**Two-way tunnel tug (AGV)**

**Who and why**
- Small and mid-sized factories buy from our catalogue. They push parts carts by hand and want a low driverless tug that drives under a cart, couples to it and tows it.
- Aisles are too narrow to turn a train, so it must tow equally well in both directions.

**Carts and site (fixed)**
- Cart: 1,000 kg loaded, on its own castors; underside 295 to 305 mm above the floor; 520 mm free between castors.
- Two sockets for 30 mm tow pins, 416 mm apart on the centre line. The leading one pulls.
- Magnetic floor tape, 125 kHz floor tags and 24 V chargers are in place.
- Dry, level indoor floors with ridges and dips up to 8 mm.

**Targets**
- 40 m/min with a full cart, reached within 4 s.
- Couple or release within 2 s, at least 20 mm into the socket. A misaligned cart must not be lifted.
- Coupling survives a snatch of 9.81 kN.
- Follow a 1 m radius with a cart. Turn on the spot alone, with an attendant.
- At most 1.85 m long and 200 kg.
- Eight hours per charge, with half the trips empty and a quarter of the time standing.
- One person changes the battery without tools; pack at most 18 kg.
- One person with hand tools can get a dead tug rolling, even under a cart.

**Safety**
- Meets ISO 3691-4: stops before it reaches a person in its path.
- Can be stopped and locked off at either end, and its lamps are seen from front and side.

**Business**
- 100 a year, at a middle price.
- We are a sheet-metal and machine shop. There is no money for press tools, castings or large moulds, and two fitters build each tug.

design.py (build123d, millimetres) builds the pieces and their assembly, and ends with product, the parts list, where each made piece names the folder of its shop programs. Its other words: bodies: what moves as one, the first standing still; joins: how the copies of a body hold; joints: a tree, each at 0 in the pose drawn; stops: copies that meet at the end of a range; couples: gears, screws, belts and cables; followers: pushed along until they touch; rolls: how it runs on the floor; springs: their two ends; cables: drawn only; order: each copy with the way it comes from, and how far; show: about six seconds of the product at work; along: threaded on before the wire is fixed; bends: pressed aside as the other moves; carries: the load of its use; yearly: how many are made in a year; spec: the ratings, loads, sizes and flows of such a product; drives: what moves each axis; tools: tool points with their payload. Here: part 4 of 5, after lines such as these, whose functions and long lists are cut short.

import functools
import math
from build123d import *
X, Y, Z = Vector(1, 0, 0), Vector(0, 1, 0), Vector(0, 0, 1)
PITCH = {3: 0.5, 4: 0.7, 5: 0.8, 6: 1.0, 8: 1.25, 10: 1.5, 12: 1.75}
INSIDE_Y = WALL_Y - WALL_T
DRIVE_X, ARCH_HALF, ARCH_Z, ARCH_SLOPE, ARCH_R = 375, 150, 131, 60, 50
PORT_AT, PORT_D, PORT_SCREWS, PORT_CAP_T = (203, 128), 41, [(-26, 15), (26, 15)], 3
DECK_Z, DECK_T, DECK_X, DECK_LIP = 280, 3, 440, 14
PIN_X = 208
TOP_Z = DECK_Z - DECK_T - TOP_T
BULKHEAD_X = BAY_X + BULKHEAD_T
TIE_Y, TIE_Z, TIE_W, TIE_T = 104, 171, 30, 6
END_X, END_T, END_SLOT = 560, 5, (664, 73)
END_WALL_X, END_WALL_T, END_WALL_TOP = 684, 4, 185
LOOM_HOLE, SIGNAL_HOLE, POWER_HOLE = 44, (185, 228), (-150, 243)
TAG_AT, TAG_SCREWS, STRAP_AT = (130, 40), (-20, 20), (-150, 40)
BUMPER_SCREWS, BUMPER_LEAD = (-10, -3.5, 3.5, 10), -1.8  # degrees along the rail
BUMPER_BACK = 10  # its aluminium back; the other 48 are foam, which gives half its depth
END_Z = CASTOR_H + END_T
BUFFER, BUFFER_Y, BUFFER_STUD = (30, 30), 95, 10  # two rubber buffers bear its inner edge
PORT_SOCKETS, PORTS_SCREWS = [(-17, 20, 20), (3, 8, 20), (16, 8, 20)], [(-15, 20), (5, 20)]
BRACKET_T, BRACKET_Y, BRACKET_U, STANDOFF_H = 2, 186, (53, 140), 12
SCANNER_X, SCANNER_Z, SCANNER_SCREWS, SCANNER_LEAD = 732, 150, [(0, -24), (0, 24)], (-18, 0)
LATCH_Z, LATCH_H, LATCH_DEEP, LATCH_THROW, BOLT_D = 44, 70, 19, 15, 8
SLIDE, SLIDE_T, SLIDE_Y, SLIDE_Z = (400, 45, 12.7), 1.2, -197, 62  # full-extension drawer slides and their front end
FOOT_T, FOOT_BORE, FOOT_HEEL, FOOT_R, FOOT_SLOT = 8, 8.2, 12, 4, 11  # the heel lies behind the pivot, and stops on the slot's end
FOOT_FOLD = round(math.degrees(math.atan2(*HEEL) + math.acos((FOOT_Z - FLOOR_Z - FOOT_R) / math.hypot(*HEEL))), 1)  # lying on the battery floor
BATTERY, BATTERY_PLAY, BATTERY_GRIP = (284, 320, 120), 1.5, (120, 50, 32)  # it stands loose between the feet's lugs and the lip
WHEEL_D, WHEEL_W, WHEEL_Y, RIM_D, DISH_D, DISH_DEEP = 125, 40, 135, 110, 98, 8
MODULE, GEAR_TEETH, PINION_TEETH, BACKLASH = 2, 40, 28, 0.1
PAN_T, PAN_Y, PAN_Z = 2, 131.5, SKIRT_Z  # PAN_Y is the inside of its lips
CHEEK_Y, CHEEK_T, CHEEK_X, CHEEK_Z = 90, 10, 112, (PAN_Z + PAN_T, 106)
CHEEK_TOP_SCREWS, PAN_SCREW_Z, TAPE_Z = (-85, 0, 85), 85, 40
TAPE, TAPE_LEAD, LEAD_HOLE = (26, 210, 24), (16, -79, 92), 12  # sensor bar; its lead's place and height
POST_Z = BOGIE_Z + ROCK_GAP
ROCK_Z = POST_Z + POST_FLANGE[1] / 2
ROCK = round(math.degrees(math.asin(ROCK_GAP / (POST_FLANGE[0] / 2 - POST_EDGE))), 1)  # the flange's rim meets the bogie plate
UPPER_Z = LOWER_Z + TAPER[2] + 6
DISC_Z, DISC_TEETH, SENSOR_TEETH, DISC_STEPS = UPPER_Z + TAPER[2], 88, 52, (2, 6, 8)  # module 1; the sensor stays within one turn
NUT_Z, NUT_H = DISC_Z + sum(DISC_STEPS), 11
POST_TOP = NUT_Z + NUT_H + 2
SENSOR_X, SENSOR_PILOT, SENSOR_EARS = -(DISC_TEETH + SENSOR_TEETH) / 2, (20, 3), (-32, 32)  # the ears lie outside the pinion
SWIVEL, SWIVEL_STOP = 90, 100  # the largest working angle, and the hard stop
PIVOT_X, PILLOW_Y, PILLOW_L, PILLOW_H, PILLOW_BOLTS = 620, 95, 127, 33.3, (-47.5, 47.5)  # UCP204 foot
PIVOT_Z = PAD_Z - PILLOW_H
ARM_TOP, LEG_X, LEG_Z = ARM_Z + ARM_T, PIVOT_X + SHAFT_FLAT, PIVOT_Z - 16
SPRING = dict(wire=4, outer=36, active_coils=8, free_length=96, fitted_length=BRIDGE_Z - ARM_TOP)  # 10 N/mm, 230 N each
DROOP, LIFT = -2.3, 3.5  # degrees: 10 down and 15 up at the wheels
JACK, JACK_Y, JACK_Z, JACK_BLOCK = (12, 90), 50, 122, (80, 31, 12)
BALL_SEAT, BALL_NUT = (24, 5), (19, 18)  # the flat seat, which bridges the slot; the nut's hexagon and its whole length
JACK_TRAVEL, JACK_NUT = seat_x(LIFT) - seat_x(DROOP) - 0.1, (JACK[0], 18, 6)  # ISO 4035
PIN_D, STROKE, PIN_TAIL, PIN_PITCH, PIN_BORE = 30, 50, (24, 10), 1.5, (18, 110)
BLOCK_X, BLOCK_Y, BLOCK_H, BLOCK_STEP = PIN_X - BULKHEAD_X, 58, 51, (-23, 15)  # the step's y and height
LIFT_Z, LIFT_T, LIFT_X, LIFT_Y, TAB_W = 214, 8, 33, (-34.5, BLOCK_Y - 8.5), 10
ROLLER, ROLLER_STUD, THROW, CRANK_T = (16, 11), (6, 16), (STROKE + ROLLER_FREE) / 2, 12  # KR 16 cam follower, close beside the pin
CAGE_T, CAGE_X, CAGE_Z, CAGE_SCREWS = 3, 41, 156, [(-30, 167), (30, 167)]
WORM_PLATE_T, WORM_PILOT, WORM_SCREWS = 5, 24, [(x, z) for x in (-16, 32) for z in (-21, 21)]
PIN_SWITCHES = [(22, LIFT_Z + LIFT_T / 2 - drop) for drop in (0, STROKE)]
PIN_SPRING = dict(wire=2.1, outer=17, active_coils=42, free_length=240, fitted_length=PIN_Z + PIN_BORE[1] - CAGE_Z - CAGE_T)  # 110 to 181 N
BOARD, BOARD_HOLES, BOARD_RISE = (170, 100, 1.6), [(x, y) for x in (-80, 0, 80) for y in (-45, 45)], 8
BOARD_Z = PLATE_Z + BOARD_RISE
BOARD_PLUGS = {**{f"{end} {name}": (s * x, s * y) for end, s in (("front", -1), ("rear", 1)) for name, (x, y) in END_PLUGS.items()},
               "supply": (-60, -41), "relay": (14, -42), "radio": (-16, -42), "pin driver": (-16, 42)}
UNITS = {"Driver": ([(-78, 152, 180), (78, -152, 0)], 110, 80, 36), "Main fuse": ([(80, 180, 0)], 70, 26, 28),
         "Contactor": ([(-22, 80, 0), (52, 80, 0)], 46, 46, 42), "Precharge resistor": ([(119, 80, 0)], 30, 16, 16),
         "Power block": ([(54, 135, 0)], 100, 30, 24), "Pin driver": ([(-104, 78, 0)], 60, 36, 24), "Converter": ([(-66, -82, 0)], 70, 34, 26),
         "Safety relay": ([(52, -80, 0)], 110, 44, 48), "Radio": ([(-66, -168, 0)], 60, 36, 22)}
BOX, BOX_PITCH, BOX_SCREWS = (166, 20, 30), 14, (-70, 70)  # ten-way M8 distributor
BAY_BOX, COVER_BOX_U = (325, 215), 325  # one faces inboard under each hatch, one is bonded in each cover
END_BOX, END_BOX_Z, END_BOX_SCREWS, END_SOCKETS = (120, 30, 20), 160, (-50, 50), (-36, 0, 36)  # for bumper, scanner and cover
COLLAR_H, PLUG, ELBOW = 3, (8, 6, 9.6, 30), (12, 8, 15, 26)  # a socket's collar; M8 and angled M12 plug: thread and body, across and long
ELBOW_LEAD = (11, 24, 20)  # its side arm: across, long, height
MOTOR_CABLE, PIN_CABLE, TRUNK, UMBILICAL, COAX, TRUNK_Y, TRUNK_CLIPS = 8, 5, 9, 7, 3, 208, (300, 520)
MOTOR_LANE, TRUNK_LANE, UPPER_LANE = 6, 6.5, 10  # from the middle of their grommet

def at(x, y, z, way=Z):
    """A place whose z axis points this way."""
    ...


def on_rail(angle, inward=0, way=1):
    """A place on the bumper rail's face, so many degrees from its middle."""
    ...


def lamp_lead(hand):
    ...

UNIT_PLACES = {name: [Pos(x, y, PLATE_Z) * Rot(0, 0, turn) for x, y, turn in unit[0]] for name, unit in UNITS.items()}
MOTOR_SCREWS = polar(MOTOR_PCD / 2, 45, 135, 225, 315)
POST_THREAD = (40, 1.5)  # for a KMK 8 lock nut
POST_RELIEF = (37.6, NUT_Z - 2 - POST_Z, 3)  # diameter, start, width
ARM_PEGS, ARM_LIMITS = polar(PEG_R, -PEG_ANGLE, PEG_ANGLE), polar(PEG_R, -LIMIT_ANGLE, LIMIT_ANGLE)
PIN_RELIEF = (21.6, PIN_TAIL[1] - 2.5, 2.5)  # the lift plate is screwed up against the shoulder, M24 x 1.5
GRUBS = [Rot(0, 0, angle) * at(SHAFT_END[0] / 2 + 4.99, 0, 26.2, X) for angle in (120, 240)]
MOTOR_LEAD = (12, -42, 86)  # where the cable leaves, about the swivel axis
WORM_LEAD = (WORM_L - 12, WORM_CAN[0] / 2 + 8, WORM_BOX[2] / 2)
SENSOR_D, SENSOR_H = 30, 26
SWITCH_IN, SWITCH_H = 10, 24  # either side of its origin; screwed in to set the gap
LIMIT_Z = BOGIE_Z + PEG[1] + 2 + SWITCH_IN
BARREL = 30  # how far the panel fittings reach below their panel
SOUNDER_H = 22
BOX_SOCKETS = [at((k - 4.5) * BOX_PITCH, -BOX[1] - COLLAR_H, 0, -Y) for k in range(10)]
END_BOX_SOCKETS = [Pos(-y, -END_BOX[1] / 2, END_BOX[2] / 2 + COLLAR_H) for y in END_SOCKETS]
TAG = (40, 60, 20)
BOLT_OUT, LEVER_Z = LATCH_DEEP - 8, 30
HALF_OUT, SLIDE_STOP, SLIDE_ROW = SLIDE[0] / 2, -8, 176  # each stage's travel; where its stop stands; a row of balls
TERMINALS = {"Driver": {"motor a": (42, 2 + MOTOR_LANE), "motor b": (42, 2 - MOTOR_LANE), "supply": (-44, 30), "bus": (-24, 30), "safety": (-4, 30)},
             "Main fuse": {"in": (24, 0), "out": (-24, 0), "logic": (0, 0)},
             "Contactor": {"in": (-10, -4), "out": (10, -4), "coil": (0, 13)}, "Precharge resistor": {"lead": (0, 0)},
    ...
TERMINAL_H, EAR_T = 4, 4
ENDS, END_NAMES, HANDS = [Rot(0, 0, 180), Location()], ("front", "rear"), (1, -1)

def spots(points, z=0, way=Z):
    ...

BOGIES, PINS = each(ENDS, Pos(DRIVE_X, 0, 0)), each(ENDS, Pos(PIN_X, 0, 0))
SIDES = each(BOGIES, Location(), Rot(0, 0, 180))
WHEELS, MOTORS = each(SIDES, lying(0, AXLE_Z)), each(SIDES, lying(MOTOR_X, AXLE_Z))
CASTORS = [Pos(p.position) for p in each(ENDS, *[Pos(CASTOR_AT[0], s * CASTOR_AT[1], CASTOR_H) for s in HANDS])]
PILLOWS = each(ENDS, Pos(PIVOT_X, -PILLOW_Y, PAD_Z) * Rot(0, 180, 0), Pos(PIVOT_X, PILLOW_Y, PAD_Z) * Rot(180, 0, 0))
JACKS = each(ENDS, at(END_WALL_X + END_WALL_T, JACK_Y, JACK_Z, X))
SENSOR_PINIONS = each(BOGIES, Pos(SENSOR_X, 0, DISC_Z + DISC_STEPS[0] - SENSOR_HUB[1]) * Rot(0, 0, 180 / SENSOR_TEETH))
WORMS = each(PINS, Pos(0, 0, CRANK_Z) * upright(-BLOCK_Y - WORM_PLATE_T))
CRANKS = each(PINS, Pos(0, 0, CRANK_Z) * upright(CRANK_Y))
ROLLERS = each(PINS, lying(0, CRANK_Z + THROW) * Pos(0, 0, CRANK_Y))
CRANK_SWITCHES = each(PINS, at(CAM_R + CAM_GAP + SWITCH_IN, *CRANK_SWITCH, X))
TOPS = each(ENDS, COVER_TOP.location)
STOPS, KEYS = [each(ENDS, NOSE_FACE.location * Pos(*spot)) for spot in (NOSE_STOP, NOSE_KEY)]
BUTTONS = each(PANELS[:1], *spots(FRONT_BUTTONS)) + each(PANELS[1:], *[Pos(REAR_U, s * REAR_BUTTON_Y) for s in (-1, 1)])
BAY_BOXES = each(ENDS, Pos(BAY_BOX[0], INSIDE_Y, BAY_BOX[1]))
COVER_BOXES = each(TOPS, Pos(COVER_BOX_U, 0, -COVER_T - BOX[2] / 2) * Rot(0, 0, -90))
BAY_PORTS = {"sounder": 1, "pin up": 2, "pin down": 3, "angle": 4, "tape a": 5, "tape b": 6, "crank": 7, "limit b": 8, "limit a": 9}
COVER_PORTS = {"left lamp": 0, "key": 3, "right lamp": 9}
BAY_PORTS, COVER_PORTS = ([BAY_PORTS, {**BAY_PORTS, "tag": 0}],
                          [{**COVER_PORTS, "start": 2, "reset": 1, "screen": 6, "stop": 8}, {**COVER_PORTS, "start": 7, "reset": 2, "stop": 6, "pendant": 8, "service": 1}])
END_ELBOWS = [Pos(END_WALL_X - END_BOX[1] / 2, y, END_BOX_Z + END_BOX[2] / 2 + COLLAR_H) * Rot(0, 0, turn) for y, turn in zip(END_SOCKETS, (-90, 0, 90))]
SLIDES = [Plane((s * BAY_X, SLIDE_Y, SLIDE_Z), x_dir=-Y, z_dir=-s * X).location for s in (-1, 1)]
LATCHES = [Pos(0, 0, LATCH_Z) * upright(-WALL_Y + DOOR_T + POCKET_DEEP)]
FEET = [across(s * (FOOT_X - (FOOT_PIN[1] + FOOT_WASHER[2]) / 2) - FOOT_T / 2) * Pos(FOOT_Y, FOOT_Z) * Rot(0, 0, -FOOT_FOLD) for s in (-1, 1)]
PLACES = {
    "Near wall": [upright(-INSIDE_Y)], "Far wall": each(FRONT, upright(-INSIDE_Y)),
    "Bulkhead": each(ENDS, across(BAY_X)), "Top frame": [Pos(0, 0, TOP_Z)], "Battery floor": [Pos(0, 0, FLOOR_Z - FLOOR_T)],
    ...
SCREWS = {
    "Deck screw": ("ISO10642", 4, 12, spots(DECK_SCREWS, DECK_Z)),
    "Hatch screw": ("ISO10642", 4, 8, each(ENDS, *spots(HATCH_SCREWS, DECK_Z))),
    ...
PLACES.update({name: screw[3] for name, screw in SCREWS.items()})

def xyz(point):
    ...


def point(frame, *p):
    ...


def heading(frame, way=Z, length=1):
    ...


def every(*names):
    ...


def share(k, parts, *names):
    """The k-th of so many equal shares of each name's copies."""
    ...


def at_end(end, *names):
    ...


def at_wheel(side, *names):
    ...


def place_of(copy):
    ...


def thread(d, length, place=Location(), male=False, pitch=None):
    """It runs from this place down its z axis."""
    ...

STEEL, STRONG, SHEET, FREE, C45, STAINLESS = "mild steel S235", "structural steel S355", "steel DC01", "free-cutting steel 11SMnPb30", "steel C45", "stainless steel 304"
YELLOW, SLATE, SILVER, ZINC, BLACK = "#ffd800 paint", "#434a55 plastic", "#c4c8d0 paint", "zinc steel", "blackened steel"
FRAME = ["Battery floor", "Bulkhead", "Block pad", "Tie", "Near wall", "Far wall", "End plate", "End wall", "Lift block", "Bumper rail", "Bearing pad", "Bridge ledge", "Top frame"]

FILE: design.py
MADE = {
    (STEEL, YELLOW): [name for name in FRAME if name != "Bulkhead"] + ["Deck", "Hatch", "Latch pocket", "Foot lug"],
    (STRONG, YELLOW): ["Bulkhead"],  # about 180 MPa under the pin's rated pull
    (STRONG, "#1c1d20 paint"): ["Spring bridge"],  # 160 MPa on the bump stop
    (SHEET, YELLOW): ["Door", "Battery tray"],
    (STEEL, "#1c1d20 paint"): ["Port cap", "Scanner bracket", "Cheek", "Bogie plate", "Swing arm"],
    (SHEET, "#1c1d20 paint"): ["Gear guard"],
    (SHEET, "#3c424c paint"): ["Front panel", "Rear panel"],
    (SHEET, ZINC): ["Left cover bracket", "Right cover bracket"],
    (STEEL, ZINC): ["Electrical plate", "Pin housing", "Motor plate", "Rocker lug", "Drawer foot"],
    (STRONG, ZINC): ["Lift plate", "Crank"],  # 550 MPa under the roller and 140 MPa on the key at the motor's peak
    ("aluminium 5052-H32", SILVER): ["Trim"],
    (STAINLESS, "black paint"): ["Pan"],
    ("aluminium 6061-T6", "aluminium"): ["Guide block"],
    ("ABS", SLATE): ["Front cover", "Rear cover"],
    ("resin", SILVER): ["Left bezel", "Right bezel"],
    ("resin", "#b4ff00 plastic"): ["Left lens", "Right lens"],
    ("TPU", "#2c2e33 plastic"): ["Tyre"],  # polyurethane, injection-moulded onto the grooved and knurled rim
    (FREE, ZINC): ["Deck boss", "Axle spacer", "Bearing spacer", "Axle cap", "Stop peg", "Spring seat", "Bump stop", "Spring rod"],
    (FREE, "chrome"): ["Pin flange"],
    (C45, BLACK): ["Axle", "Wheel hub", "Wheel gear", "Pinion", "Swivel post", "Swivel housing", "Gear disc", "Cross shaft", "Rocker pin"],
    (C45, "chrome"): ["Tow pin"],
    ("brass C360", "brass"): ["Sensor pinion"],
    ("spring steel", "spring steel"): ["Suspension spring", "Pin spring"],
    ("FR4", "green plastic"): ["Controller board"],
}
PIECES = {name: {"folder": name.lower().replace(" ", "_"), "material": material, "finish": finish} for (material, finish), names in MADE.items() for name in names}
PIECES["Tow pin"]["threads"] = [thread(PIN_TAIL[0], PIN_RELIEF[1], Pos(0, 0, PIN_RELIEF[1]), True, PIN_PITCH)]
PIECES["Lift plate"]["threads"] = [thread(PIN_TAIL[0], LIFT_T, Pos(0, 0, LIFT_T), pitch=PIN_PITCH)]
PIECES["Swivel post"]["threads"] = [thread(POST_THREAD[0], POST_TOP - POST_Z - sum(POST_RELIEF[1:]), Pos(0, 0, POST_TOP - POST_Z), True, POST_THREAD[1])]
# screws in tapped holes, set screws and the tow pin's tail go in with medium thread locker; the lift screw is greased
PIECES.update({name: {"bought": f"{standard} M{d}x{length}"} for name, (standard, d, length, _) in SCREWS.items()})
PIECES.update({name: {"bought": size} for name, size in {
    "Cover standoff": f"STANDOFF M4x{STANDOFF_H}", "Board standoff": f"STANDOFF M3x{BOARD_Z - TIE_Z}", "Jam nut": "ISO4035 M12", "Switch nut": "ISO4035 M8x1",
    "Bezel nut": "ISO10511 M3", "Screen nut": "ISO10511 M3", "Handle nut": "ISO10511 M3", "Castor nut": "ISO7040 M8",
    "Pillow block washer": "ISO7089 M10", "Wheel bearing inner ring": "BEARING 6004", "Wheel bearing outer ring": "BEARING 6004",
    "Roller nut": "ISO4035 M6", "Crank switch nut": "ISO4035 M8x1", "Foot washer": "ISO7089 M8", "Lift stop nut": "ISO4035 M12"}.items()})


def buy(sold_as, *parts):
    """Each part of the unit: name, material, finish, grams, threads."""
    for name, material, finish, grams, *threads in parts:
        PIECES[name] = {"bought": sold_as, "material": material, "finish": finish, "grams": grams, **({"threads": threads} if threads else {})}


BARREL_19, BARREL_22 = thread(19, BARREL, male=True, pitch=1), thread(22, BARREL, male=True, pitch=1.5)
buy("brushless gear motor 24 V 150 W, 20:1, 150 rpm, 8.6 N m, 80 mm flange, with encoder and a spring-applied brake that half voltage holds open",
    ("Gearmotor", "aluminium and steel", "#26282c paint", 3200, *[thread(6, 14, p) for p in spots(MOTOR_SCREWS)]), ("Gearmotor shaft", "steel", "steel", 55))
buy("self-locking worm gear motor 24 V 3.5 A, 30 rpm, 10 N m, 18 N m at 6.3 A, 82 x 58, with 12 mm keyed shaft",
    ("Pin motor", "aluminium and steel", "aluminium", 1250, *[thread(5, 10, p) for p in spots(WORM_SCREWS, 0, -Z)]), ("Pin motor shaft", "steel", "steel", 60))
buy("cam follower KR 16, needle roller 16 x 11 on an M6 stud",
    ("Roller stud", "bearing steel 100Cr6", "bright steel", 10, thread(ROLLER_STUD[0], 8, Pos(0, 0, 8 - ROLLER_STUD[1]), male=True)),
    ("Roller outer ring", "bearing steel 100Cr6", "bright steel", 9))
buy("pillow block UCP204, shaft 20, 33.3 high, bolts 95 apart in slots",
    ("Pillow block", "cast iron", "green paint", 588), ("Pillow block inner ring", "bearing steel 100Cr6", "bright steel", 72, *[thread(6, 5, p) for p in GRUBS]))
buy("hardened dowel pin 5 m6 x 20, steel, ISO 8734", ("Shaft dowel", "hardened steel, 60 HRC", "ground steel", 3))
buy("hardened diamond locating pin 5 m6 x 20, without a collar", ("Diamond pin", "hardened steel, 60 HRC", "ground steel", 2.5))
buy("shoulder screw 8 x 10, M6, ISO 7379, 12.9", ("Foot screw", "alloy steel 12.9", BLACK, 11.1, thread(6, 8.4, Pos(0, 0, -2.6), male=True)))
buy("elastomer spring 16 x 16, polyurethane rubber 90 Shore A, 400 N/mm", ("Rocker spring", "polyurethane rubber", "#b3261e rubber", 4))
buy("buffer washer 29 x 44 x 4, polyurethane rubber 90 Shore A", ("Pin buffer", "polyurethane rubber", "#b3261e rubber", 4))
buy("flanged composite bush 12 x 14 x 12, flange 20", ("Rocker bush", "mild steel strip with sintered bronze and PTFE lining", "tin-plated steel", 5))
buy("flanged plastic plain bush 25 x 28 x 16.5, flange 35", ("Cable bush", "PA6", "black plastic", 4))
buy("swivel nut M12, hexagon 19, with a captive ball seat of 24 that tilts 4 degrees",
    ("Ball nut", "steel", ZINC, 31, thread(JACK[0], BALL_NUT[1] - BALL_SEAT[1], Pos(0, 0, -BALL_SEAT[1]))))
buy("rubber stop buffer 30 x 30 with an M8 x 10 stud", ("Cover buffer", "rubber", "black rubber", 38, thread(8, BUFFER_STUD, male=True)))
buy("ball-bearing drawer slide 45 x 400, full extension, 45 kg, with a release catch",
    *[(f"Slide {rail} rail", "zinc steel", ZINC, grams) for rail, grams in (("fixed", 215), ("middle", 203), ("drawer", 162))], ("Slide catch", "acetal (POM)", "black plastic", 1))
PIECES["Slide catch"]["flexible"] = True
buy("taper roller bearing 32008, 40 x 68 x 19",
    ("Taper bearing cup", "bearing steel 100Cr6", "ground steel", 89), ("Taper bearing cone", "bearing steel 100Cr6", "ground steel", 181))
buy("low heavy-duty swivel castor, top plate 80 x 70, 65 x 32 polyurethane, 150 kg",
    ("Castor plate", "zinc steel", ZINC, 190), ("Castor fork", "zinc steel", ZINC, 260), ("Castor wheel", "polyurethane", "#8c2320 plastic", 180))
buy("rotary shaft seal 50 x 72 x 8, type A, nbr", ("Swivel seal", "rubber NBR", "black rubber", 20))
buy("rod wiper 30 x 38 x 5, nbr", ("Pin wiper", "rubber NBR", "black rubber", 2))
buy("wrapped composite bush 30 x 34 x 20", ("Pin bush", "steel, bronze and PTFE", "bronze", 30))
buy("bearing lock nut KMK 8, M40x1.5, 58 x 11, with its own locking insert", ("Lock nut", "steel", ZINC, 110, thread(POST_THREAD[0], NUT_H, Pos(0, 0, NUT_H), pitch=POST_THREAD[1])))
buy("slit rubber grommet with strain relief, 44 mm hole in 6 mm plate, for two 8 mm cables and one of 5 mm", ("Power grommet", "rubber", "black rubber", 22))
buy("slit rubber grommet with strain relief, 44 mm hole in 6 mm plate, for two 9 mm cables and one of 3 mm", ("Signal grommet", "rubber", "black rubber", 22))
buy("self-adhesive cable clip, base 25 x 25, for a 9 mm cable", ("Cable clip", "PA6", "black plastic", 2))
buy("self-adhesive flat Wi-Fi aerial for metal faces, 60 x 20 x 3, with a coaxial lead", ("Aerial", "ABS", "black plastic", 6))
buy("slit rubber grommet, 12 mm hole, 2 mm sheet", ("Pan grommet", "rubber", "black rubber", 0.6))
buy("conductive rubber anti-static strap, 20 x 3", ("Earth strap", "rubber", "black rubber", 5))
buy("safety bumper, skinned foam on a 10 mm aluminium rail, 432 x 58 x 42, switching within 5 of its 24 mm stroke, two chains of positive-break opening contacts, 24 V",
    ("Bumper", "aluminium rail under skinned polyurethane", "#33373b plastic", 900, *[thread(6, BUMPER_BACK, on_rail(a, 0, -1)) for a in BUMPER_SCREWS]))
buy("safety laser scanner 24 V 4 W, PL d, 270 degrees, four field sets up to 3 m chosen by two input pairs, two OSSD outputs and a warning output",
    ("Scanner", "aluminium", "#1c1d20 plastic", 350, *[thread(4, 8, p) for p in spots(SCANNER_SCREWS)]))
buy("magnetic tape guide sensor 24 V 1.5 W, 16 points, CAN", ("Tape sensor", "aluminium", "#1c1d20 paint", 240))
buy("RFID floor tag reader 24 V 2 W, 125 kHz", ("Tag reader", "PBT", "#1c1d20 plastic", 80))
buy("two-channel absolute magnetic angle encoder 24 V 1 W, PL d, 12 bit, two opposed 0-10 V outputs and CAN, 30 mm body, shaft 6 mm",
    ("Angle sensor", "aluminium", "aluminium", 50), ("Angle sensor shaft", "stainless steel", "steel", 6))
buy("inductive proximity sensor M8x1, 24 V PNP, 3 mm range",
    *[(name, "brass", "nickel", 15, thread(8, SWITCH_IN + SWITCH_H, Pos(0, 0, SWITCH_H), True, 1)) for name in ("Limit switch", "Crank switch")])
buy("7-inch touchscreen computer 24 V 6 W, 202 x 133, with CAN, Ethernet and two USB ports", ("Screen frame", "PC-ABS", "#dfe3ea plastic", 520), ("Screen glass", "glass", "#d2f4fb paint", 40))
buy("compact emergency stop button 22 mm, 40 mm mushroom head, two opening contacts 24 V 3 A",
    ("Stop body", "zinc alloy", "#1c1d20 plastic", 55, BARREL_22), ("Front stop head", "PC", "#e01b24 plastic", 10), ("Rear stop head", "PC", "#e01b24 plastic", 10))
buy("metal push button 19 mm, 24 V 2 A", ("Push button", "stainless steel", "#e6e8ee paint", 22, BARREL_19))
buy("key switch 19 mm, off, on and brake release, with a folding key that stands 12 out, free at off, 24 V 2 A", ("Key switch", "zinc alloy", "chrome", 35, BARREL_19))
buy("panel socket 19 mm, 8 poles, 24 V 2 A, for the pendant and for service", ("Panel socket", "PA6", "#16171a plastic", 14, BARREL_19))
buy("thin panel nut M19x1, hexagon 22, 3 thick, brass", *[(name, "brass", "nickel", 3, thread(19, 3, Pos(0, 0, 3), pitch=1)) for name in ("Button nut", "Key nut")])
buy("thin panel nut M22x1.5, hexagon 26, 4 thick, brass", ("Stop nut", "brass", "nickel", 7, thread(22, 4, Pos(0, 0, 4), pitch=1.5)))
buy("passive service port insert, one Ethernet and two USB feed-through sockets", ("Service ports", "PBT", "#dfe3ea plastic", 45, *[thread(3, 8, p) for p in spots(PORTS_SCREWS)]))
buy("flexible LED strip 24 V 1.5 W, 7 x 1.4, self-adhesive", *[(f"{hand} LED strip", "silicone", "white plastic", 3) for hand in ("Left", "Right")])
buy("warning sounder 24 V 1 W, 85 dB", ("Sounder", "ABS", "#16171a plastic", 40, *[thread(3, PORT_CAP_T, p) for p in spots(PORT_SCREWS, PORT_CAP_T)]))
buy("sensor and actuator distributor box, ten M8 sockets, 24 V 6 A, with a moulded-on trunk cable",
    ("Distributor", "PBT with brass inserts", "#3a3d42 plastic", 170, *[thread(4, 8, at(x, 0, 0, Y)) for x in BOX_SCREWS],
     *[thread(PLUG[0], PLUG[1] + 2, p, pitch=1) for p in BOX_SOCKETS]))
buy("distributor box, three M12 sockets of 4, 12 and 17 poles, 24 V 4 A, with a moulded-on trunk cable",
    ("End box", "PBT with brass inserts", "#3a3d42 plastic", 140, *[thread(4, 8, at(x, 0, 0, Y)) for x in END_BOX_SCREWS],
     *[thread(ELBOW[0], ELBOW[1] + 2, p, pitch=1) for p in END_BOX_SOCKETS]))
buy("straight keyed M8 plug, moulded on its lead", *[(name, "brass and TPU", "black plastic", 6, thread(*PLUG[:2], male=True, pitch=1)) for name in ("Bay plug", "Cover plug")])
buy("angled keyed M12 plug, moulded on its lead", ("End plug", "brass and TPU", "black plastic", 18, thread(*ELBOW[:2], male=True, pitch=1)))
buy("recessed folding handle 112 x 70", ("Handle", "stainless steel", "chrome", 130))
buy("spring bolt 70 x 36, bolt 8 mm, throw 15", ("Latch", "zinc alloy", "chrome", 90), ("Latch bolt", "stainless steel", "chrome", 26))
buy("LiFePO4 battery pack 24 V 60 Ah in a steel case, with BMS protection, thermistor, internal 80 A fuse, two grips and two sunken, sprung socket contacts",
    ("Battery", "steel case", "#23406e paint", 16000))
buy("single-pole blind-mate pin contact, 10 mm, 24 V 100 A, floating 3 mm in an insulating block", ("Battery contact", "copper contact in PC", "#55585e plastic", 110))
buy("twin brushless servo driver 24 V, 2 x 10 A, 20 A peak, CAN, with two-channel safe torque off, encoder repeat, and brake outputs that drop to half voltage once the brake is open, with a supply input of their own", ("Driver", "aluminium", "#26282c paint", 420))
buy("twin DC motor driver 24 V, 2 x 3.5 A, each limited to 6.3 A and cut after 2 s of stall, CAN", ("Pin driver", "aluminium", "#26282c paint", 90))
buy("fuse holder 32 V with a 63 A main fuse and a 10 A logic fuse", ("Main fuse", "PA6", "#1c1d20 plastic", 80))
buy("DC contactor 24 V 100 A, coil 4 W, with mirror contact and suppressor", ("Contactor", "PBT", "#1c1d20 plastic", 200))
buy("wire-wound resistor 22 ohm 25 W in an aluminium case", ("Precharge resistor", "aluminium", "aluminium", 16))
buy("covered two-pole power distribution block 100 A, with a 35 A fuse for each wheel driver and 15 A for the pin driver", ("Power block", "PA6", "#8a8d92 plastic", 120))
buy("DC-DC converter 18 to 36 V in, 24 V 5 A out, common minus, with remote on input", ("Converter", "aluminium", "aluminium", 140))
buy("configurable safety relay 24 V 5 W, PL e, 28 safe and four analogue inputs, speed monitor for four encoders, ten safe outputs of 2 A and eight signal outputs, CAN", ("Safety relay", "PA6", "#e8c400 plastic", 260))
buy("Wi-Fi radio module 24 V 2 W, CAN", ("Radio", "aluminium", "#3a3d42 paint", 70))

# ---- Bodies, joints and drives
SIDE_NAMES = [f"{end} {side}" for end in END_NAMES for side in ("first", "second")]
CASSETTE = every("Door", "Battery tray", "Latch pocket", "Foot lug", "Foot screw", "Foot washer", "Handle", "Handle screw", "Handle nut", "Latch", "Latch screw",
                 "Slide drawer rail", "Slide catch", "Tray screw")
BODIES = {"frame": every(*FRAME), **{f"{end} middle rail": at_end(e, "Slide middle rail") for e, end in enumerate(END_NAMES)},
          "cassette": CASSETTE, "battery": every("Battery"), "latch bolt": every("Latch bolt")}
JOINTS, STOP_PAIRS, COUPLES, FOLLOWERS, SPRINGS, DRIVES, JOINS = [], [], [], [], [], [], []
UNLATCHED, HALF_OPEN = {"latch": LATCH_THROW}, {"latch": LATCH_THROW, "cassette": HALF_OUT}
WIDE_OPEN = {**HALF_OPEN, "rear slide": HALF_OUT, "front slide": HALF_OUT}
WHEEL_RATIO, PIN_TORQUE = GEAR_TEETH / PINION_TEETH, 10
JACK_TURN = round(360 * JACK_TRAVEL / PITCH[JACK[0]])


def joint(name, kind, on, moves, frame, axis=Z, **more):
    JOINTS.append({"name": name, "type": kind, "on": on, "moves": moves, "at": point(frame, 0, 0, 0), "axis": heading(frame, axis), **more})


def join(kind, these, those):
    """Pairs them off, or joins all of these to the one of those."""
    JOINS.extend([a, those[k * len(those) // len(these)], kind] for k, a in enumerate(these))


def arm_fittings(end):
    return every("Stop peg")[2 + 2 * end:4 + 2 * end] + share(end, 4, "Limit switch", "Spring seat")


for e, end in enumerate(END_NAMES):
    arm, post, bogie, pin, crank = (f"{end} {body}" for body in ("arm", "post", "drive unit", "pin", "crank"))
    n = e + 1
    BODIES[arm] = arm_fittings(e) + share(e, 4, "Switch nut") + at_end(
        e, "Swing arm", "Cross shaft", "Shaft dowel", "Diamond pin", "Pillow block inner ring", "Swivel housing", "Taper bearing cup", "Swivel seal",
        "Bump stop", "Angle sensor", "Housing screw", "Sensor screw", "Arm screw", "Pillow block grub screw")
    BODIES[post] = at_end(e, "Swivel post", "Rocker pin", "Rocker spring", "Cable bush", "Taper bearing cone", "Gear disc", "Lock nut", "Disc set screw")
    BODIES[bogie] = [f"Stop peg-{n}"] + at_end(
        e, "Cheek", "Bogie plate", "Pan", "Gear guard", "Axle", "Axle spacer", "Bearing spacer", "Axle cap", "Wheel bearing inner ring", "Gearmotor", "Tape sensor", "Pan grommet",
        "Rocker lug", "Rocker bush", "Motor screw", "Axle screw", "Cheek screw", "Pan screw", "Tape sensor screw", "Lug screw")
    BODIES[f"{end} lift screw"] = at_end(e, "Lift screw", "Ball nut", "Jam nut", "Lift stop nut")
    BODIES[f"{end} sensor pinion"] = at_end(e, "Sensor pinion", "Angle sensor shaft", "Sensor set screw")
    BODIES[crank] = at_end(e, "Crank", "Pin motor shaft", "Crank set screw", "Roller stud", "Roller nut")
    BODIES[f"{end} roller"] = at_end(e, "Roller outer ring")
    BODIES[pin] = at_end(e, "Tow pin", "Lift plate", "Pin buffer", "Pin spring")
    BODIES[f"{end} foot"] = at_end(e, "Drawer foot")
    # it droops only over a dip; a level floor holds it at 0
    joint(f"{end} suspension", "hinge", "frame", arm, ENDS[e] * Pos(PIVOT_X, 0, PIVOT_Z), Y, range=[DROOP, LIFT])
    # no motor of its own: the unit's two wheels steer it
    joint(f"{end} swivel", "hinge", arm, post, BOGIES[e] * Pos(0, 0, UPPER_Z), range=[-SWIVEL_STOP, SWIVEL_STOP])
    # a rise under one wheel lifts the arm by half its height as it tilts the unit
    joint(f"{end} rocker", "hinge", post, bogie, BOGIES[e] * Pos(0, 0, ROCK_Z), X, range=[-ROCK, ROCK], after={f"{end} suspension": 3})
    joint(f"{end} angle sensor", "hinge", arm, f"{end} sensor pinion", SENSOR_PINIONS[e])
    joint(f"{end} lift screw", "screw", "frame", f"{end} lift screw", JACKS[e], pitch=PITCH[JACK[0]], range=[0, JACK_TURN], after={f"{end} suspension": LIFT})
    joint(f"{end} crank", "hinge", "frame", crank, CRANKS[e])
    joint(f"{end} roller", "hinge", crank, f"{end} roller", ROLLERS[e])
    joint(f"{end} slide", "slide", "frame", f"{end} middle rail", SLIDES[e] * Pos(0, 0, SLIDE[2] / 2), X, range=[0, HALF_OUT], after=HALF_OPEN if e else UNLATCHED)
    joint(f"{end} tow pin", "slide", "frame", pin, PINS[e] * Pos(0, 0, DECK_Z), range=[-STROKE, 0])
    STOP_PAIRS += [{"joint": f"{end} {name}", "at": angle, "between": [at_end(e, piece)[0] for piece in pair]} for name, angle, pair in (
        ("suspension", DROOP, ("Swing arm", "Ball nut")), ("suspension", LIFT, ("Bump stop", "Spring bridge")), ("lift screw", 0, ("Lift screw", "End wall")),
        ("lift screw", JACK_TURN, ("Lift block", "Lift stop nut")),
        ("slide", HALF_OUT, ("Slide middle rail", "Slide fixed rail")), ("tow pin", 0, ("Pin buffer", "Guide block")),
        ("rocker", -ROCK, ("Bogie plate", "Swivel post")), ("rocker", ROCK, ("Bogie plate", "Swivel post")))]
    STOP_PAIRS += [{"joint": f"{end} swivel", "at": angle, "between": [f"Stop peg-{n}", peg]} for angle, peg in zip((SWIVEL_STOP, -SWIVEL_STOP), arm_fittings(e))]
    COUPLES.append({"follows": f"{end} angle sensor", "drive": f"{end} swivel", "ratio": -DISC_TEETH / SENSOR_TEETH, "between": at_end(e, "Sensor pinion", "Gear disc")})
    FOLLOWERS.append({"joint": f"{end} tow pin", "between": at_end(e, "Lift plate", "Roller outer ring"), "toward": 1})
    # the pin motor has no brake: its worm locks itself
    DRIVES.append({"joint": f"{end} crank", "by": at_end(e, "Pin motor", "Pin motor shaft"), "rated": PIN_TORQUE, "peak": 18, "speed": 180, "brake": True})
    for copy, body, spring in [(c, arm, SPRING) for c in at_end(e, "Suspension spring")] + [(f"Pin spring-{n}", pin, PIN_SPRING)]:
        low, high = point(place_of(copy), 0, 0, 0), point(place_of(copy), 0, 0, spring["fitted_length"])
        SPRINGS.append({"copy": copy, "from": [body, low if body == arm else high], "to": ["frame", high if body == arm else low]})

for s, side in enumerate(SIDE_NAMES):
    bogie = f"{END_NAMES[s // 2]} drive unit"
    BODIES[f"{side} wheel"] = at_wheel(s, "Wheel hub", "Tyre", "Wheel gear", "Gear screw", "Wheel bearing outer ring")
    BODIES[f"{side} motor"] = at_wheel(s, "Gearmotor shaft", "Pinion", "Pinion set screw")
    BODIES[f"{side} castor fork"], BODIES[f"{side} castor wheel"] = at_wheel(s, "Castor fork"), at_wheel(s, "Castor wheel")
    joint(f"{side} wheel", "hinge", bogie, f"{side} wheel", Pos((WHEELS[s] * Pos(0, 0, WHEEL_Y + WHEEL_W / 2)).position), Y)
    joint(f"{side} motor", "hinge", bogie, f"{side} motor", Pos(PLACES["Pinion"][s].position), Y)
    joint(f"{side} castor swivel", "hinge", "frame", f"{side} castor fork", CASTORS[s])
    joint(f"{side} castor wheel", "hinge", f"{side} castor fork", f"{side} castor wheel", PLACES["Castor wheel"][s])
    COUPLES.append({"follows": f"{side} motor", "drive": f"{side} wheel", "ratio": -WHEEL_RATIO, "between": at_wheel(s, "Pinion", "Wheel gear")})
    DRIVES.append({"joint": f"{side} wheel", "by": at_wheel(s, "Gearmotor", "Gearmotor shaft"), "rated": 12, "peak": 24, "speed": 612, "brake": True})

joint("latch", "slide", "cassette", "latch bolt", LATCHES[0] * Pos(0, LEVER_Z, BOLT_OUT), Y, range=[0, LATCH_THROW])
joint("cassette", "slide", "front middle rail", "cassette", SLIDES[0] * Pos(0, 0, SLIDE[2] / 2), X, range=[0, HALF_OUT], after=UNLATCHED)
joint("battery", "slide", "cassette", "battery", PLACES["Battery"][0], range=[0, BATTERY[2]], comes_out=True, holds_by="hand", after=WIDE_OPEN)
for e, end in enumerate(END_NAMES):
    # it swings down by its own weight
    swing = [round(FOOT_FOLD - 90, 1), FOOT_FOLD]
    joint(f"{end} foot", "hinge", "cassette", f"{end} foot", FEET[e] * Pos(0, 0, FOOT_T / 2), range=swing, after=WIDE_OPEN)
    STOP_PAIRS += [{"joint": f"{end} foot", "at": angle, "between": at_end(e, "Drawer foot") + every("Battery tray")} for angle in swing]
STOP_PAIRS += [{"joint": "latch", "at": lift, "between": every("Latch bolt", "Latch")} for lift in (0, LATCH_THROW)]
STOP_PAIRS += [{"joint": "battery", "at": 0, "between": every("Battery", "Battery tray")},
               {"joint": "cassette", "at": HALF_OUT, "between": at_end(0, "Slide catch", "Slide middle rail")}]

# ---- Joins
for wall in every("Near wall", "Far wall"):
    join("weld", every("Battery floor", "Bulkhead", "End plate", "End wall", "Top frame"), [wall])
for bulkhead in every("Bulkhead"):
    join("weld", every("Battery floor", "Tie", "Top frame"), [bulkhead])
for name in ("End wall", "Lift block", "Bumper rail", "Bearing pad"):
    join("weld", every(name), every("End plate"))
join("weld", every("Lift block", "Block pad"), every("End wall", "Bulkhead"))
join("weld", every("Block pad"), every("Top frame"))
JOINS += [[ledge, "Near wall-1" if place_of(ledge).position.Y < 0 else "Far wall-1", "weld"] for ledge in every("Bridge ledge")]
join("weld", every("Battery tray", "Latch pocket"), every("Door"))
join("weld", every("Latch pocket", "Foot lug"), every("Battery tray"))
join("press", every("Deck boss"), every("Top frame"))
# the standoffs clinch themselves into their sheet
join("press", every("Board standoff"), every("Electrical plate"))
join("press", every("Cover standoff"), [f"{hand} cover bracket-{n}" for n in (1, 2) for hand in ("Left", "Right")])
join("press", every("Stop peg")[:2], every("Bogie plate"))
join("press", every("Stop peg")[2:], every("Swing arm"))
join("press", every("Spring seat"), every("Swing arm", "Spring bridge"))
for these, those in (("Pin bush", "Guide block"), ("Pin wiper", "Pin flange"), ("Swivel seal", "Swivel housing"), ("Taper bearing cup", "Swivel housing"),
                     ("Wheel bearing outer ring", "Wheel hub"), ("Rocker bush", "Rocker lug"), ("Rocker pin", "Swivel post"), ("Cable bush", "Swivel post"),
                     ("Bump stop", "Swing arm"), ("Shaft dowel", "Cross shaft"), ("Diamond pin", "Cross shaft")):
    join("press", every(these), every(those))
join("glue", every("Screen glass"), every("Screen frame"))  # as sold
for these, those in (("Signal grommet", "Bulkhead"), ("Power grommet", "Bulkhead")):
    join("snap", every(these), every(those))  # a grommet's lips spring over the plate
join("overmould", every("Tyre"), every("Wheel hub"))
COVERS = every("Front cover", "Rear cover")
for names in (("Front panel", "Rear panel"), *[[f"{hand} {name}"] for hand in ("Left", "Right") for name in ("cover bracket", "lens", "LED strip")]):
    join("glue", every(*names), COVERS)  # elastic polyurethane; the LED strips by their own tape
join("glue", every("Distributor")[2:], COVERS)
join("glue", every("Aerial"), at_end(0, "Spring bridge"))
join("glue", every("Cable clip"), every("Near wall", "Far wall"))


# ---- Order of assembly
def put(copies, way=Z, travel=60, frame=Location()):
    return [{"put": copies, "from": heading(frame, way), "travel": travel}]

def axially(copies, travel=None, way=Z):
    """Each comes along an axis of its own; those that come the same way share a step."""
    steps = {}
    for copy in copies:
        steps.setdefault(tuple(heading(place_of(copy), way)), []).append(copy)
    return [{"put": same, "from": list(along), "travel": travel or SCREWS[same[0].rsplit("-", 1)[0]][2] + 4} for along, same in steps.items()]


def group(name, first, *steps):
    return [{"group": name, "steps": [{"put": first}] + [step for more in steps for step in more]}]


def pin_module(e):
    own, end, frame = functools.partial(at_end, e), END_NAMES[e], ENDS[e]
    return [
        *group(f"{end} flange", own("Pin flange"), put(own("Pin wiper"), -Z, 20)),
        *group(f"{end} pin housing", own("Pin housing"), put(own("Spring rod"), Z, 120), axially(own("Spring rod screw")), put(own("Pin spring"), Z, 150),
               axially(share(2 + e, 4, "Limit switch") + own("Crank switch"), 20), axially(share(2 + e, 4, "Switch nut") + own("Crank switch nut"), 30)),
        *group(f"{end} crank", own("Crank"), axially(own("Roller stud", "Roller outer ring"), 25), axially(own("Roller nut"), 10)),
        *group(f"{end} pin drive", own("Motor plate"), put(own("Pin motor", "Pin motor shaft"), -Y, 40, frame), axially(own("Pin motor screw")),
               put([f"@{end} crank"], Y, 30, frame), axially(own("Crank set screw"), 12)),
        *group(f"{end} pin", own("Tow pin"), put(own("Lift plate"), -Z, 20), put(own("Pin buffer"), Z, 130)),
        *group(f"{end} pin module", own("Guide block"), axially(own("Pin bush"), 30), put([f"@{end} flange"], Z, 20), axially(own("Flange screw"), 25),
               put([f"@{end} pin"], -Z, 120), put([f"@{end} pin housing"], -Z, 160),  # a vice closes the housing against its spring
               axially(own("Pin housing screw")), put([f"@{end} pin drive"], -Y, 50, frame), axially(own("Motor plate screw", "Motor plate foot screw"), 18)),
        *put([f"@{end} pin module"], Z, 130), {"put": own("Block screw"), "path": [point(frame, 104, 0, 0), [0, 0, 50]]}]


def drive_unit(e):
    own, end, sides = functools.partial(at_end, e), END_NAMES[e], (2 * e, 2 * e + 1)
    steps, fit_lugs, fit_cheeks, fit_wheels = [], [], [], []
    for s in sides:
        one, side = functools.partial(at_wheel, s), SIDE_NAMES[s]
        rings = list(zip(one("Wheel bearing inner ring"), one("Wheel bearing outer ring")))
        steps += group(f"{side} cheek", one("Cheek"), axially(one("Gearmotor", "Gearmotor shaft"), 60, -Z), axially(one("Motor screw")),
                       axially(one("Pinion"), 40), axially(one("Pinion set screw"), 14))
        steps += group(f"{side} wheel", one("Wheel hub"), [{"put": one("Tyre"), "in_place": "poured"}], axially(one("Wheel gear"), 30, -Z), axially(one("Gear screw")),
                       axially(rings[0], 30, -Z), axially(one("Bearing spacer"), 60), axially(rings[1], 30))
        steps += group(f"{side} lug", one("Rocker lug"), axially(one("Rocker bush"), 15))
        fit_lugs += put([f"@{side} lug"], X, 20, SIDES[s])
        fit_cheeks += put([f"@{side} cheek"], Y, 260, SIDES[s])
        fit_wheels += axially(one("Axle spacer"), 80) + put([f"@{side} wheel"], Y, 80, SIDES[s]) + axially(one("Axle cap"), 20) + axially(one("Axle screw"))
    cups, cones, fittings = own("Taper bearing cup"), own("Taper bearing cone"), arm_fittings(e)
    return steps + [
        *group(f"{end} post", own("Swivel post"), axially(own("Rocker pin"), 20), fit_lugs, put(own("Rocker spring"), -Z, 20),
               put(own("Bogie plate"), -Z, 20), axially(own("Lug screw")), put([f"Stop peg-{e + 1}"], Z, 20)),
        *group(f"{end} housing", own("Swivel housing"), put([cups[0], cones[0]], -Z, 40), put([cups[1], cones[1]], Z, 30), put(own("Swivel seal"), -Z, 20)),
        *group(f"{end} angle sensor", own("Angle sensor", "Angle sensor shaft"), put(own("Sensor pinion"), Z, 25), axially(own("Sensor set screw"), 30)),
        *group(f"{end} arm", own("Swing arm"), axially(fittings, 30), axially(share(e, 4, "Switch nut"), 30),
               put([f"@{end} housing"], -Z, 60), axially(own("Housing screw")),
               put(own("Bump stop"), Z, 30), put([f"@{end} angle sensor"], Z, 50), axially(own("Sensor screw"))),
        *group(f"{end} hinge", own("Cross shaft"), axially(own("Shaft dowel", "Diamond pin"), 15),
               *[put(at_wheel(s, "Pillow block", "Pillow block inner ring"), -Y, 40, PILLOWS[s]) for s in sides],
               [{"put": [grub], "path": [heading(place_of(grub), Z, 5.5), heading(PILLOWS[s], -Y, 20)]}
                for s in sides for grub in at_wheel(s, "Pillow block grub screw")]),
        *group(f"{end} drive unit", own("Axle"), fit_cheeks, put([f"@{end} post"], Z, 30), fit_wheels, put(own("Gear guard"), Z, 130), axially(own("Cheek screw")),
               put(own("Pan"), -Z, 120), axially(own("Pan screw", "Pan grommet"), 16), axially(own("Tape sensor"), 30, X), axially(own("Tape sensor screw")),
               put([f"@{end} arm"], Z, 200), put(own("Gear disc"), Z, 90), put(own("Lock nut"), Z, 70), axially(own("Disc set screw"), 14), put(own("Cable bush"), Z, 20),
               [{"put": [f"@{end} hinge"], "path": [point(ENDS[e], -15, 0, 0), [0, 0, -100]]}], axially(own("Arm screw"))),
        *group(f"{end} bridge", own("Spring bridge"), axially(share(2 + e, 4, "Spring seat"), 50), put(own("Cover buffer") + every("Aerial") * (e == 0), Z, 20)),
        *axially(own("Lift screw"), 140), *[step for nut in own("Lift stop nut") for step in axially([nut], 80)],
        {"put": [f"@{end} drive unit"], "path": [point(ENDS[e], -12, 0, 0), [0, 0, -270]]},  # up past the lift screw's tip, then against the pads' shoulders
        *put(own("Pillow block washer"), -Z, 80), *axially(own("Pillow block screw"), 90),
        *[{"put": own(nut), "path": [point(ENDS[e], -45, 0, 0), [0, 0, -140]]} for nut in ("Ball nut", "Jam nut")],
        *put(own("Suspension spring"), Z, 150), *put([f"@{end} bridge"], Z, 110), *axially(own("Bridge screw"))]


def plugs_at(e, name):
    return [copy for copy in every(name) if (place_of(copy).position.X > 0) == e]


def end_dressing(e):
    own, end, frame, kind = functools.partial(at_end, e), END_NAMES[e], ENDS[e], ("Front", "Rear")[e]
    if e == 0:
        sockets = []
        fittings = put(every("Screen frame", "Screen glass"), Z, 40, TOPS[0]) + axially(every("Screen screw")) + axially(every("Screen nut"), 30)
        fittings += axially(every("Service ports"), 40, -Z) + axially(every("Service port screw"))
    else:
        sockets, fittings = every("Panel socket"), []
    nuts = every("Button nut")[:2] if e == 0 else every("Button nut")[2:]
    lamps, brackets, plugs = [], [], plugs_at(e, "Cover plug")
    for h, (hand, name) in enumerate(zip(HANDS, ("Left", "Right"))):
        lamps += [step for piece in ("bezel", "LED strip", "lens") for step in put(own(f"{name} {piece}"), (1, hand, 0), 60, frame)]
        brackets += group(f"{end} {name.lower()} bracket", own(f"{name} cover bracket"), axially(at_wheel(2 * e + h, "Cover standoff"), 16, -Z))
    return brackets + [
        *group(f"{end} scanner", own("Scanner"), put(own("Scanner bracket"), Z, 20), axially(own("Scanner screw"))),
        *put([f"@{end} scanner"], X, 100, frame), *axially(own("Scanner bracket screw")),
        *group(f"{end} panel", every(f"{kind} panel"), fittings, axially(own("Push button") + sockets, 50), axially(nuts, 40)),
        *group(f"{end} cover box", [f"Distributor-{3 + e}"], axially(plugs, 10)),
        *group(f"{end} cover", every(f"{kind} cover"), put([f"@{end} {name} bracket" for name in ("left", "right")], -Z, 120, TOPS[e]), put([f"@{end} panel"], Z, 60, TOPS[e]),
               axially(own("Stop body") + every(f"{kind} stop head") + own("Key switch"), 50), axially(own("Stop nut", "Key nut"), 40), lamps, axially(own("Bezel screw")), axially(own("Bezel nut"), 10),
               [{"put": [f"@{end} cover box"], "path": [heading(TOPS[e], -Z, 4), heading(TOPS[e], -X, 26), [0, 0, -100]]}]),  # past the stop button's barrel
        *put(own("End plug"), Z, 100), *put([f"@{end} cover"], Z, 140)]


ORDER = [
    {"put": every("Battery floor")}, *axially(every("Bulkhead"), 30), *put(every("Block pad"), Z, 50), *put(every("Tie"), Z, 120), *axially(every("Near wall", "Far wall"), 30),
    *axially(every("End plate"), 220, X), *axially(every("Bumper rail"), 40, X), *put(every("End wall"), Z, 180), *put(every("Lift block"), Z, 180), *put(every("Bearing pad"), -Z, 100),
    *put(every("Bridge ledge"), Z, 70), *put(every("Top frame"), Z, 20), *put(every("Deck boss"), -Z, 270),
    *axially(every("Slide fixed rail", "Slide middle rail"), 20), *axially(every("Slide screw"), 20), *put(every("Battery contact"), -Y, 450), *axially(every("Contact screw")),
    *axially(every("Signal grommet", "Power grommet", "Cable clip"), 20),
    *axially(every("Sounder"), 30), *axially(every("Port cap"), 30, -Z), *axially(every("Port screw")),
    *axially(every("Tag reader", "Earth strap"), 30), *axially(every("Tag reader screw", "Strap screw"), 30),
    *axially(every("Bumper"), 40, X), *axially(every("Bumper screw")),
    *put(every("Castor plate", "Castor fork", "Castor wheel"), -Z, 110), *axially(every("Castor screw")),
    *[{"put": every("Castor nut")[k::2], "path": [[0, 0, -14], [0, way * 8, 0], [0, 0, -100]]} for k, way in enumerate((-1, 1))],
    *[{"put": [f"Distributor-{e + 1}"], "path": [point(ENDS[e], 0, -90, 0), point(ENDS[e], -40, 0, 0), [0, 0, 110]]} for e in (0, 1)],
    *put(every("End box"), Z, 130), *axially(every("Distributor screw")),
    *[step for e in (0, 1) for step in drive_unit(e) + pin_module(e)],
    *[{"put": plugs_at(e, "Bay plug"), "path": [point(ENDS[e], 0, -45, 0), point(ENDS[e], -10, 0, 0), [0, 0, 110]]} for e in (0, 1)],
    *group("electrics", every("Electrical plate"), put(every("Board standoff"), -Z, 20), put(every("Controller board"), Z, 20), axially(every("Board screw")),
           put(every(*UNITS), Z, 60), axially(every("Unit screw"))),
    *put(["@electrics"], -Y, 430), *axially(every("Plate screw")),
    *group("cassette", every("Door"), put(every("Battery tray"), Y, 20), put(every("Latch pocket", "Foot lug"), Z, 130), put(every("Foot washer"), Z, 40),
           put(every("Drawer foot"), Z, 60), axially(every("Foot screw"), 25), axially(every("Handle"), 30), axially(every("Handle screw")),
           axially(every("Handle nut"), 10), axially(every("Slide drawer rail", "Slide catch"), 20, -Z), axially(every("Tray screw"), 16), put(every("Battery"), Z, 240)),
    *put(["@cassette"], -Y, 450), {"put": every("Latch", "Latch bolt"), "path": [[0, 0, LATCH_THROW + 1], [0, -50, 0]]}, *axially(every("Latch screw")),
    *[step for e in (0, 1) for step in end_dressing(e)],
    *[step for hand in HANDS for step in put([c for c in every("Trim") if hand * place_of(c).position.Y > 0], hand * Y, 30)],
    *axially(every("Trim screw")), *axially(every("Cover screw")),
    *put(every("Deck"), Z, 80), *axially(every("Deck screw")), *put(every("Hatch"), Z, 70), *axially(every("Hatch screw", "Collar screw")),
]

# ---- Cables
# Rails:  traction 24 V: battery > contacts > 63 A fuse > two contactors in series > power block, in 10 mm2; then 35 A and 2 x 4 mm2 to each
#         wheel driver (4 motors, 8 A each, 16 A peak) and 15 A and 2 x 1.5 mm2 to the pin driver (2 motors, 3.5 A each, 6.3 A peak);
#         the return is the power block's minus. 22 ohm across the second contactor charge the drivers for 0.5 s before it closes
#         logic 24 V, 5 A: 10 A fuse and the power block's minus > converter > controller board > trunks > distributors. It feeds no motor:
#         2.8 A at work, of which the safety relay passes 0.3 A on to the four brakes, held at half voltage; 3.7 A while they open
#         3.3 V, 0.3 A: regulator on the board
# Main switch: the two key switches lie in series, and have different keys: ground > rear key > front key > the converter's remote input,
#         through the trunks and the board. With either one off and its key out, relay, contactors and brakes are dead, whatever is done at
#         the other end. Opening the cassette parts both poles; the pack is changed, and charged outside the vehicle
# Wheel motors, their brakes and encoders: one hybrid cable each from a channel of that end's driver, round a free loop and down through
#         the swivel post. Torsion-rated cable: 100 degrees are spread over 0.63 m, and over 0.5 m of the tape sensors' leads
# Pin motors: one plugged lead each from a channel of the pin driver, through the power grommet
# Sounders: switched outputs of the board, through the bay trunk and distributor
# Pin and crank switches, tape sensors, tag reader: board inputs and CAN, through the bay trunk and distributor. The crank stops as its switch
#         changes: covered, the pin is drawn down; uncovered, it is free to rise. The two pin switches tell whether it has followed
# Angle sensors and swivel limit switches: four wires an end through the bay trunk and the board's safety plug to the relay; the angle also by CAN
# Lamps, screen, buttons, keys, sockets: their cover's distributor, whose one lead has a loop of 0.5 m and unplugs from the end box;
#         from there the 24-core end trunk to the board
# Service ports: three patch leads to the touchscreen's own Ethernet and USB ports, which give their 5 V
# Radio: CAN from the board; its aerial by a coaxial lead
# Safety relay: each stop button, bumper and scanner has its own two inputs, through the end trunk and the board's safety plugs. Its ten safe
#         outputs feed the two contactors' coils, whose mirror contacts it checks before every start, and on the safety lead of each wheel
#         driver both torque-off inputs and both poles of the brake supply; on that lead it also reads the encoders. The brakes have no other
#         supply: when the relay drops, all six drives are cut and the brakes close, whatever the drivers do
#     Stop button: always cuts. Bumper: cuts; then only creeping away from it is allowed, on the pendant's enabling switch. After either,
#         and after switching on, the reset button must be pressed and let go
#     Safe speeds, by the larger swivel angle: to 10 degrees 0.67 m/s; to 30 degrees 0.3 m/s; beyond that 0.08 m/s, with the sounders on and
#         only while the pendant's enabling switch is held, for each scanner sees 196 degrees and nothing watches the flanks. The relay cuts at
#         a higher speed, at a swivel limit switch, and if an angle's two channels disagree with each other or with the wheels' encoders
#     Scanners: the relay picks each one's field set by its four field wires, from the encoders' speed and direction, the swivel angles and the
#         controller's request, and cuts if these disagree. 1: trailing, not heeded. 2: creeping at 0.08 m/s, 0.25 m long and as wide as the body,
#         to pass between a cart's castors; both scanners take it beyond 30 degrees. 3: alone, 0.8 m long. 4: towing, 0.8 m beyond the cart and
#         as wide, less its castors. The warning output slows the tug first. The train stops in 0.48 m from full speed (0.62 at a grip of 0.43);
#         creeping, it stops in 21 of the bumper's 24 mm of stroke at that grip: 5 to switch, 8 to react and 8 to brake
#     Key at brake release: the relay feeds the brakes with torque off, and the tug can be pushed; a stop button or 0.3 m/s closes them again.
#         With no power at all, the two lift screws raise the wheels
CABLES = []
LOOM_Z, LOOP_Z, PLUG_Z = SIGNAL_HOLE[1], POST_TOP + 30, BOARD_Z + BOARD[2]


def cable(d, corners, frame=Location(), bodies=(), finish="black rubber"):
    """Straight runs with bends of 3.5 d; the first corners ride on these bodies, the rest on the frame."""
    corners = [(frame * Pos(Vector(c))).position for c in corners]
    bodies = list(bodies) + ["frame"] * len(corners)
    runs = [(b - a).normalized() for a, b in zip(corners, corners[1:])]
    through = [(bodies[0], corners[0], runs[0])]
    for body, corner, a, b in zip(bodies[1:], corners[1:], runs, runs[1:]):
        half = math.radians(a.get_angle(b)) / 2
        reach, bulge = 3.5 * d * math.tan(half), 3.5 * d * (1 / math.cos(half) - 1)
        through += [(body, corner - a * reach, a), (body, corner + (b - a).normalized() * bulge, a + b), (body, corner + b * reach, b)]
    through.append(("frame", corners[-1], runs[-1]))
    through = [spot for spot, before in zip(through, [None] + through) if not before or (spot[1] - before[1]).length > 0.5]
    CABLES.append({"d": d, "finish": finish, "through": [[body, xyz(p), xyz(way.normalized())] for body, p, way in through]})


def terminal(name, which, copy=0):
    return (UNIT_PLACES[name][copy] * Pos(*TERMINALS[name][which], UNITS[name][3] + TERMINAL_H)).position


def board_plug(name):
    return Vector(*BOARD_PLUGS[name], PLUG_Z)


def above(p, z):
    return Vector(p.X, p.Y, z)


def along(place, *distances):
    return [(place * Pos(0, 0, d)).position for d in distances]


def bay_port(e, name):
    """The last corner and the plug, as laid out for the rear."""
    return along(BAY_BOXES[1] * BOX_SOCKETS[BAY_PORTS[e][name]], PLUG[3] + 18, PLUG[3])


def cover_port(e, name):
    return along(COVER_BOXES[1] * BOX_SOCKETS[COVER_PORTS[e][name]], PLUG[3] + 16, PLUG[3])


def end_port(k, run):
    return along(END_ELBOWS[k] * at(ELBOW_LEAD[1], 0, ELBOW_LEAD[2], X), run, 0)


def panel_lead(e, name, place, depth):
    """From a fitting's back, under the recess, to the cover's distributor."""
    tail, corner = along(ENDS[e].inverse() * place, -depth, -depth - 14)
    port = cover_port(e, name)
    over_end_box = Vector(END_WALL_X - 18, port[0].Y, END_WALL_TOP + 18)
    cable(3.5, [tail, corner, over_end_box, *port], ENDS[e])


for e, end in enumerate(END_NAMES):
    frame, arm, post, bogie = ENDS[e], f"{end} arm", f"{end} post", f"{end} drive unit"
    for s, which in zip(HANDS, "ab"):
        swivel = lambda x, y, z: Vector(DRIVE_X + s * x, s * y, z)
        driver, rise, lane, side = terminal("Driver", f"motor {which}", 1), swivel(6.5, 0, LOOP_Z), DRIVE_X - 77 - s * MOTOR_LANE, 80 + s * MOTOR_LANE
        cable(MOTOR_CABLE, [swivel(*MOTOR_LEAD), above(rise, MOTOR_LEAD[2]), rise, (rise.X, side, LOOP_Z), (lane, side, LOOP_Z), (lane, driver.Y, POWER_HOLE[1]),
                            above(driver, POWER_HOLE[1]), driver], frame, [bogie, bogie, post, arm], "#e8731a plastic")
        lead, level, port = CHEEK_X + PAN_T + TAPE_LEAD[0], LOOP_Z - 8 - 3 * s, bay_port(e, f"tape {which}")
        lane, side = port[0].X - 5, -52 - 7 * s
        cable(4.5, [swivel(lead, TAPE_LEAD[1], TAPE_Z + TAPE[2] / 2), swivel(lead, *TAPE_LEAD[1:]), swivel(0, *TAPE_LEAD[1:]), swivel(0, -8.5, TAPE_LEAD[2]),
                    swivel(0, -8.5, level), (DRIVE_X, side, level), (lane, side, level), (lane, 90, LOOM_Z), *port], frame, [bogie] * 4 + [post, arm])
    for (x, y), which in zip(ARM_LIMITS, "ab"):
        top = Vector(DRIVE_X + x, y, LIMIT_Z + SWITCH_H)
        round_the_post = [(DRIVE_X + 42, s * 40, BAY_BOX[1]) for s in (-1, 1)] * (y < 0)
        cable(3.5, [top, above(top, BAY_BOX[1] - 10), *round_the_post, *bay_port(e, f"limit {which}")], frame, [arm] * (2 + len(round_the_post)))
    gland = Vector(DRIVE_X + SENSOR_X, SENSOR_D / 2, ARM_TOP + 16)
    cable(4.5, [gland, gland + 55 * Y, *bay_port(e, "angle")], frame, [arm, arm])
    tail, gate = (WORMS[1] * Pos(*WORM_LEAD)).position, Vector(BULKHEAD_X + 25, POWER_HOLE[0], POWER_HOLE[1] + UPPER_LANE)
    driver, level = (frame.inverse() * Pos(terminal("Pin driver", end))).position, TOP_Z - 5
    cable(PIN_CABLE, [tail, above(tail, level), (gate.X + 45, gate.Y, level), gate, gate - 55 * X, (gate.X - 70, gate.Y + 25, level), above(driver, level), driver], frame)
    for (x, z), name in zip(PIN_SWITCHES, ("pin up", "pin down")):
        tail, port = Vector(PIN_X + x, BLOCK_Y + CAGE_T + SWITCH_H, z), bay_port(e, name)
        cable(3.5, [tail, tail + 16 * Y, port[0] - 30 * Y, port[1]], frame)
    tail, port = along(CRANK_SWITCHES[1], SWITCH_H)[0], bay_port(e, "crank")
    rise = above(tail + 16 * X, LOOM_Z + 2)
    cable(3.5, [tail, above(rise, tail.Z), rise, (rise.X, 60, rise.Z), port[0] - 30 * Y, port[1]], frame)
    tail = Vector(PORT_AT[0], INSIDE_Y - SOUNDER_H, PORT_AT[1])
    cable(3.5, [tail, tail - 32 * Y, above(tail - 55 * Y, BAY_BOX[1] - 35), bay_port(e, "sounder")[0] - 16 * Y, bay_port(e, "sounder")[1]], frame)
    if e:
        tail = Vector(BULKHEAD_X + TAG[2] / 2, TAG_AT[0], TAG_AT[1] + TAG[0] / 2)
        cable(4.5, [tail, above(tail, BAY_BOX[1]), *bay_port(e, "tag")], frame)
    # the two trunks, through the signal grommet to the board
    bay, far = Vector(BAY_BOX[0] - BOX[0] / 2, INSIDE_Y - BOX[1] / 2, BAY_BOX[1]), Vector(END_WALL_X - END_BOX[1] / 2, END_BOX[0] / 2, END_BOX_Z)
    gate = lambda x, side: Vector(x, SIGNAL_HOLE[0] + side * TRUNK_LANE, LOOM_Z)
    plugs = [board_plug("rear bay"), board_plug("rear end")]
    cable(TRUNK, [bay, bay - 10 * X, gate(185, 1), gate(114, 1), (114, 75, LOOM_Z), above(plugs[0], LOOM_Z), plugs[0]], frame, finish="grey rubber")
    cable(TRUNK, [far, (far.X, TRUNK_Y, far.Z), (255, TRUNK_Y, far.Z), gate(195, -1), gate(127, -1), (127, 50, LOOM_Z), above(plugs[1], LOOM_Z), plugs[1]], frame, finish="grey rubber")
    # bumper, scanner and cover, to the end box
    rail, port = on_rail(BUMPER_LEAD).position, end_port(0, 20)
    slot = Vector(END_SLOT[0] - 8, 8 - END_SLOT[1], rail.Z)
    cable(3.5, [rail, rail - 30 * X, slot, above(slot, END_Z + 15), *port], frame)
    top = Vector(SCANNER_X + SCANNER_LEAD[0], SCANNER_LEAD[1], SCANNER_Z)
    cable(4.5, [top, *end_port(1, top.X - end_port(1, 0)[1].X)], frame)
    tail, corner = along(COVER_BOXES[1] * at(-BOX[0] / 2, -BOX[1] / 2, 0, -X), 0, 26)
    loop = [(END_WALL_X + 20, 145, END_WALL_TOP + 15), (END_WALL_X - 40, 165, END_WALL_TOP), (520, 165, END_WALL_TOP), (520, 110, END_WALL_TOP)]
    cable(UMBILICAL, [tail, corner, *loop, *end_port(2, 50)], frame, finish="grey rubber")
    for hand, name in zip(HANDS, ("left lamp", "right lamp")):
        port = cover_port(e, name)
        cable(3, [*along(lamp_lead(hand), 0, -30), port[0] + hand * 30 * Y - 10 * Z, *port], frame)
    for name, fitting in (("key", KEYS[1]), ("stop", STOPS[1])):  # back from the nose, over the scanner
        tail, corner = along(fitting, -BARREL, -BARREL - 14)
        port = cover_port(e, name)
        cable(3.5, [tail, corner, above(port[0], corner.Z), *port], frame)
    for name, button in zip(("start", "reset"), BUTTONS[2 * e:]):
        panel_lead(e, name, button, BARREL)
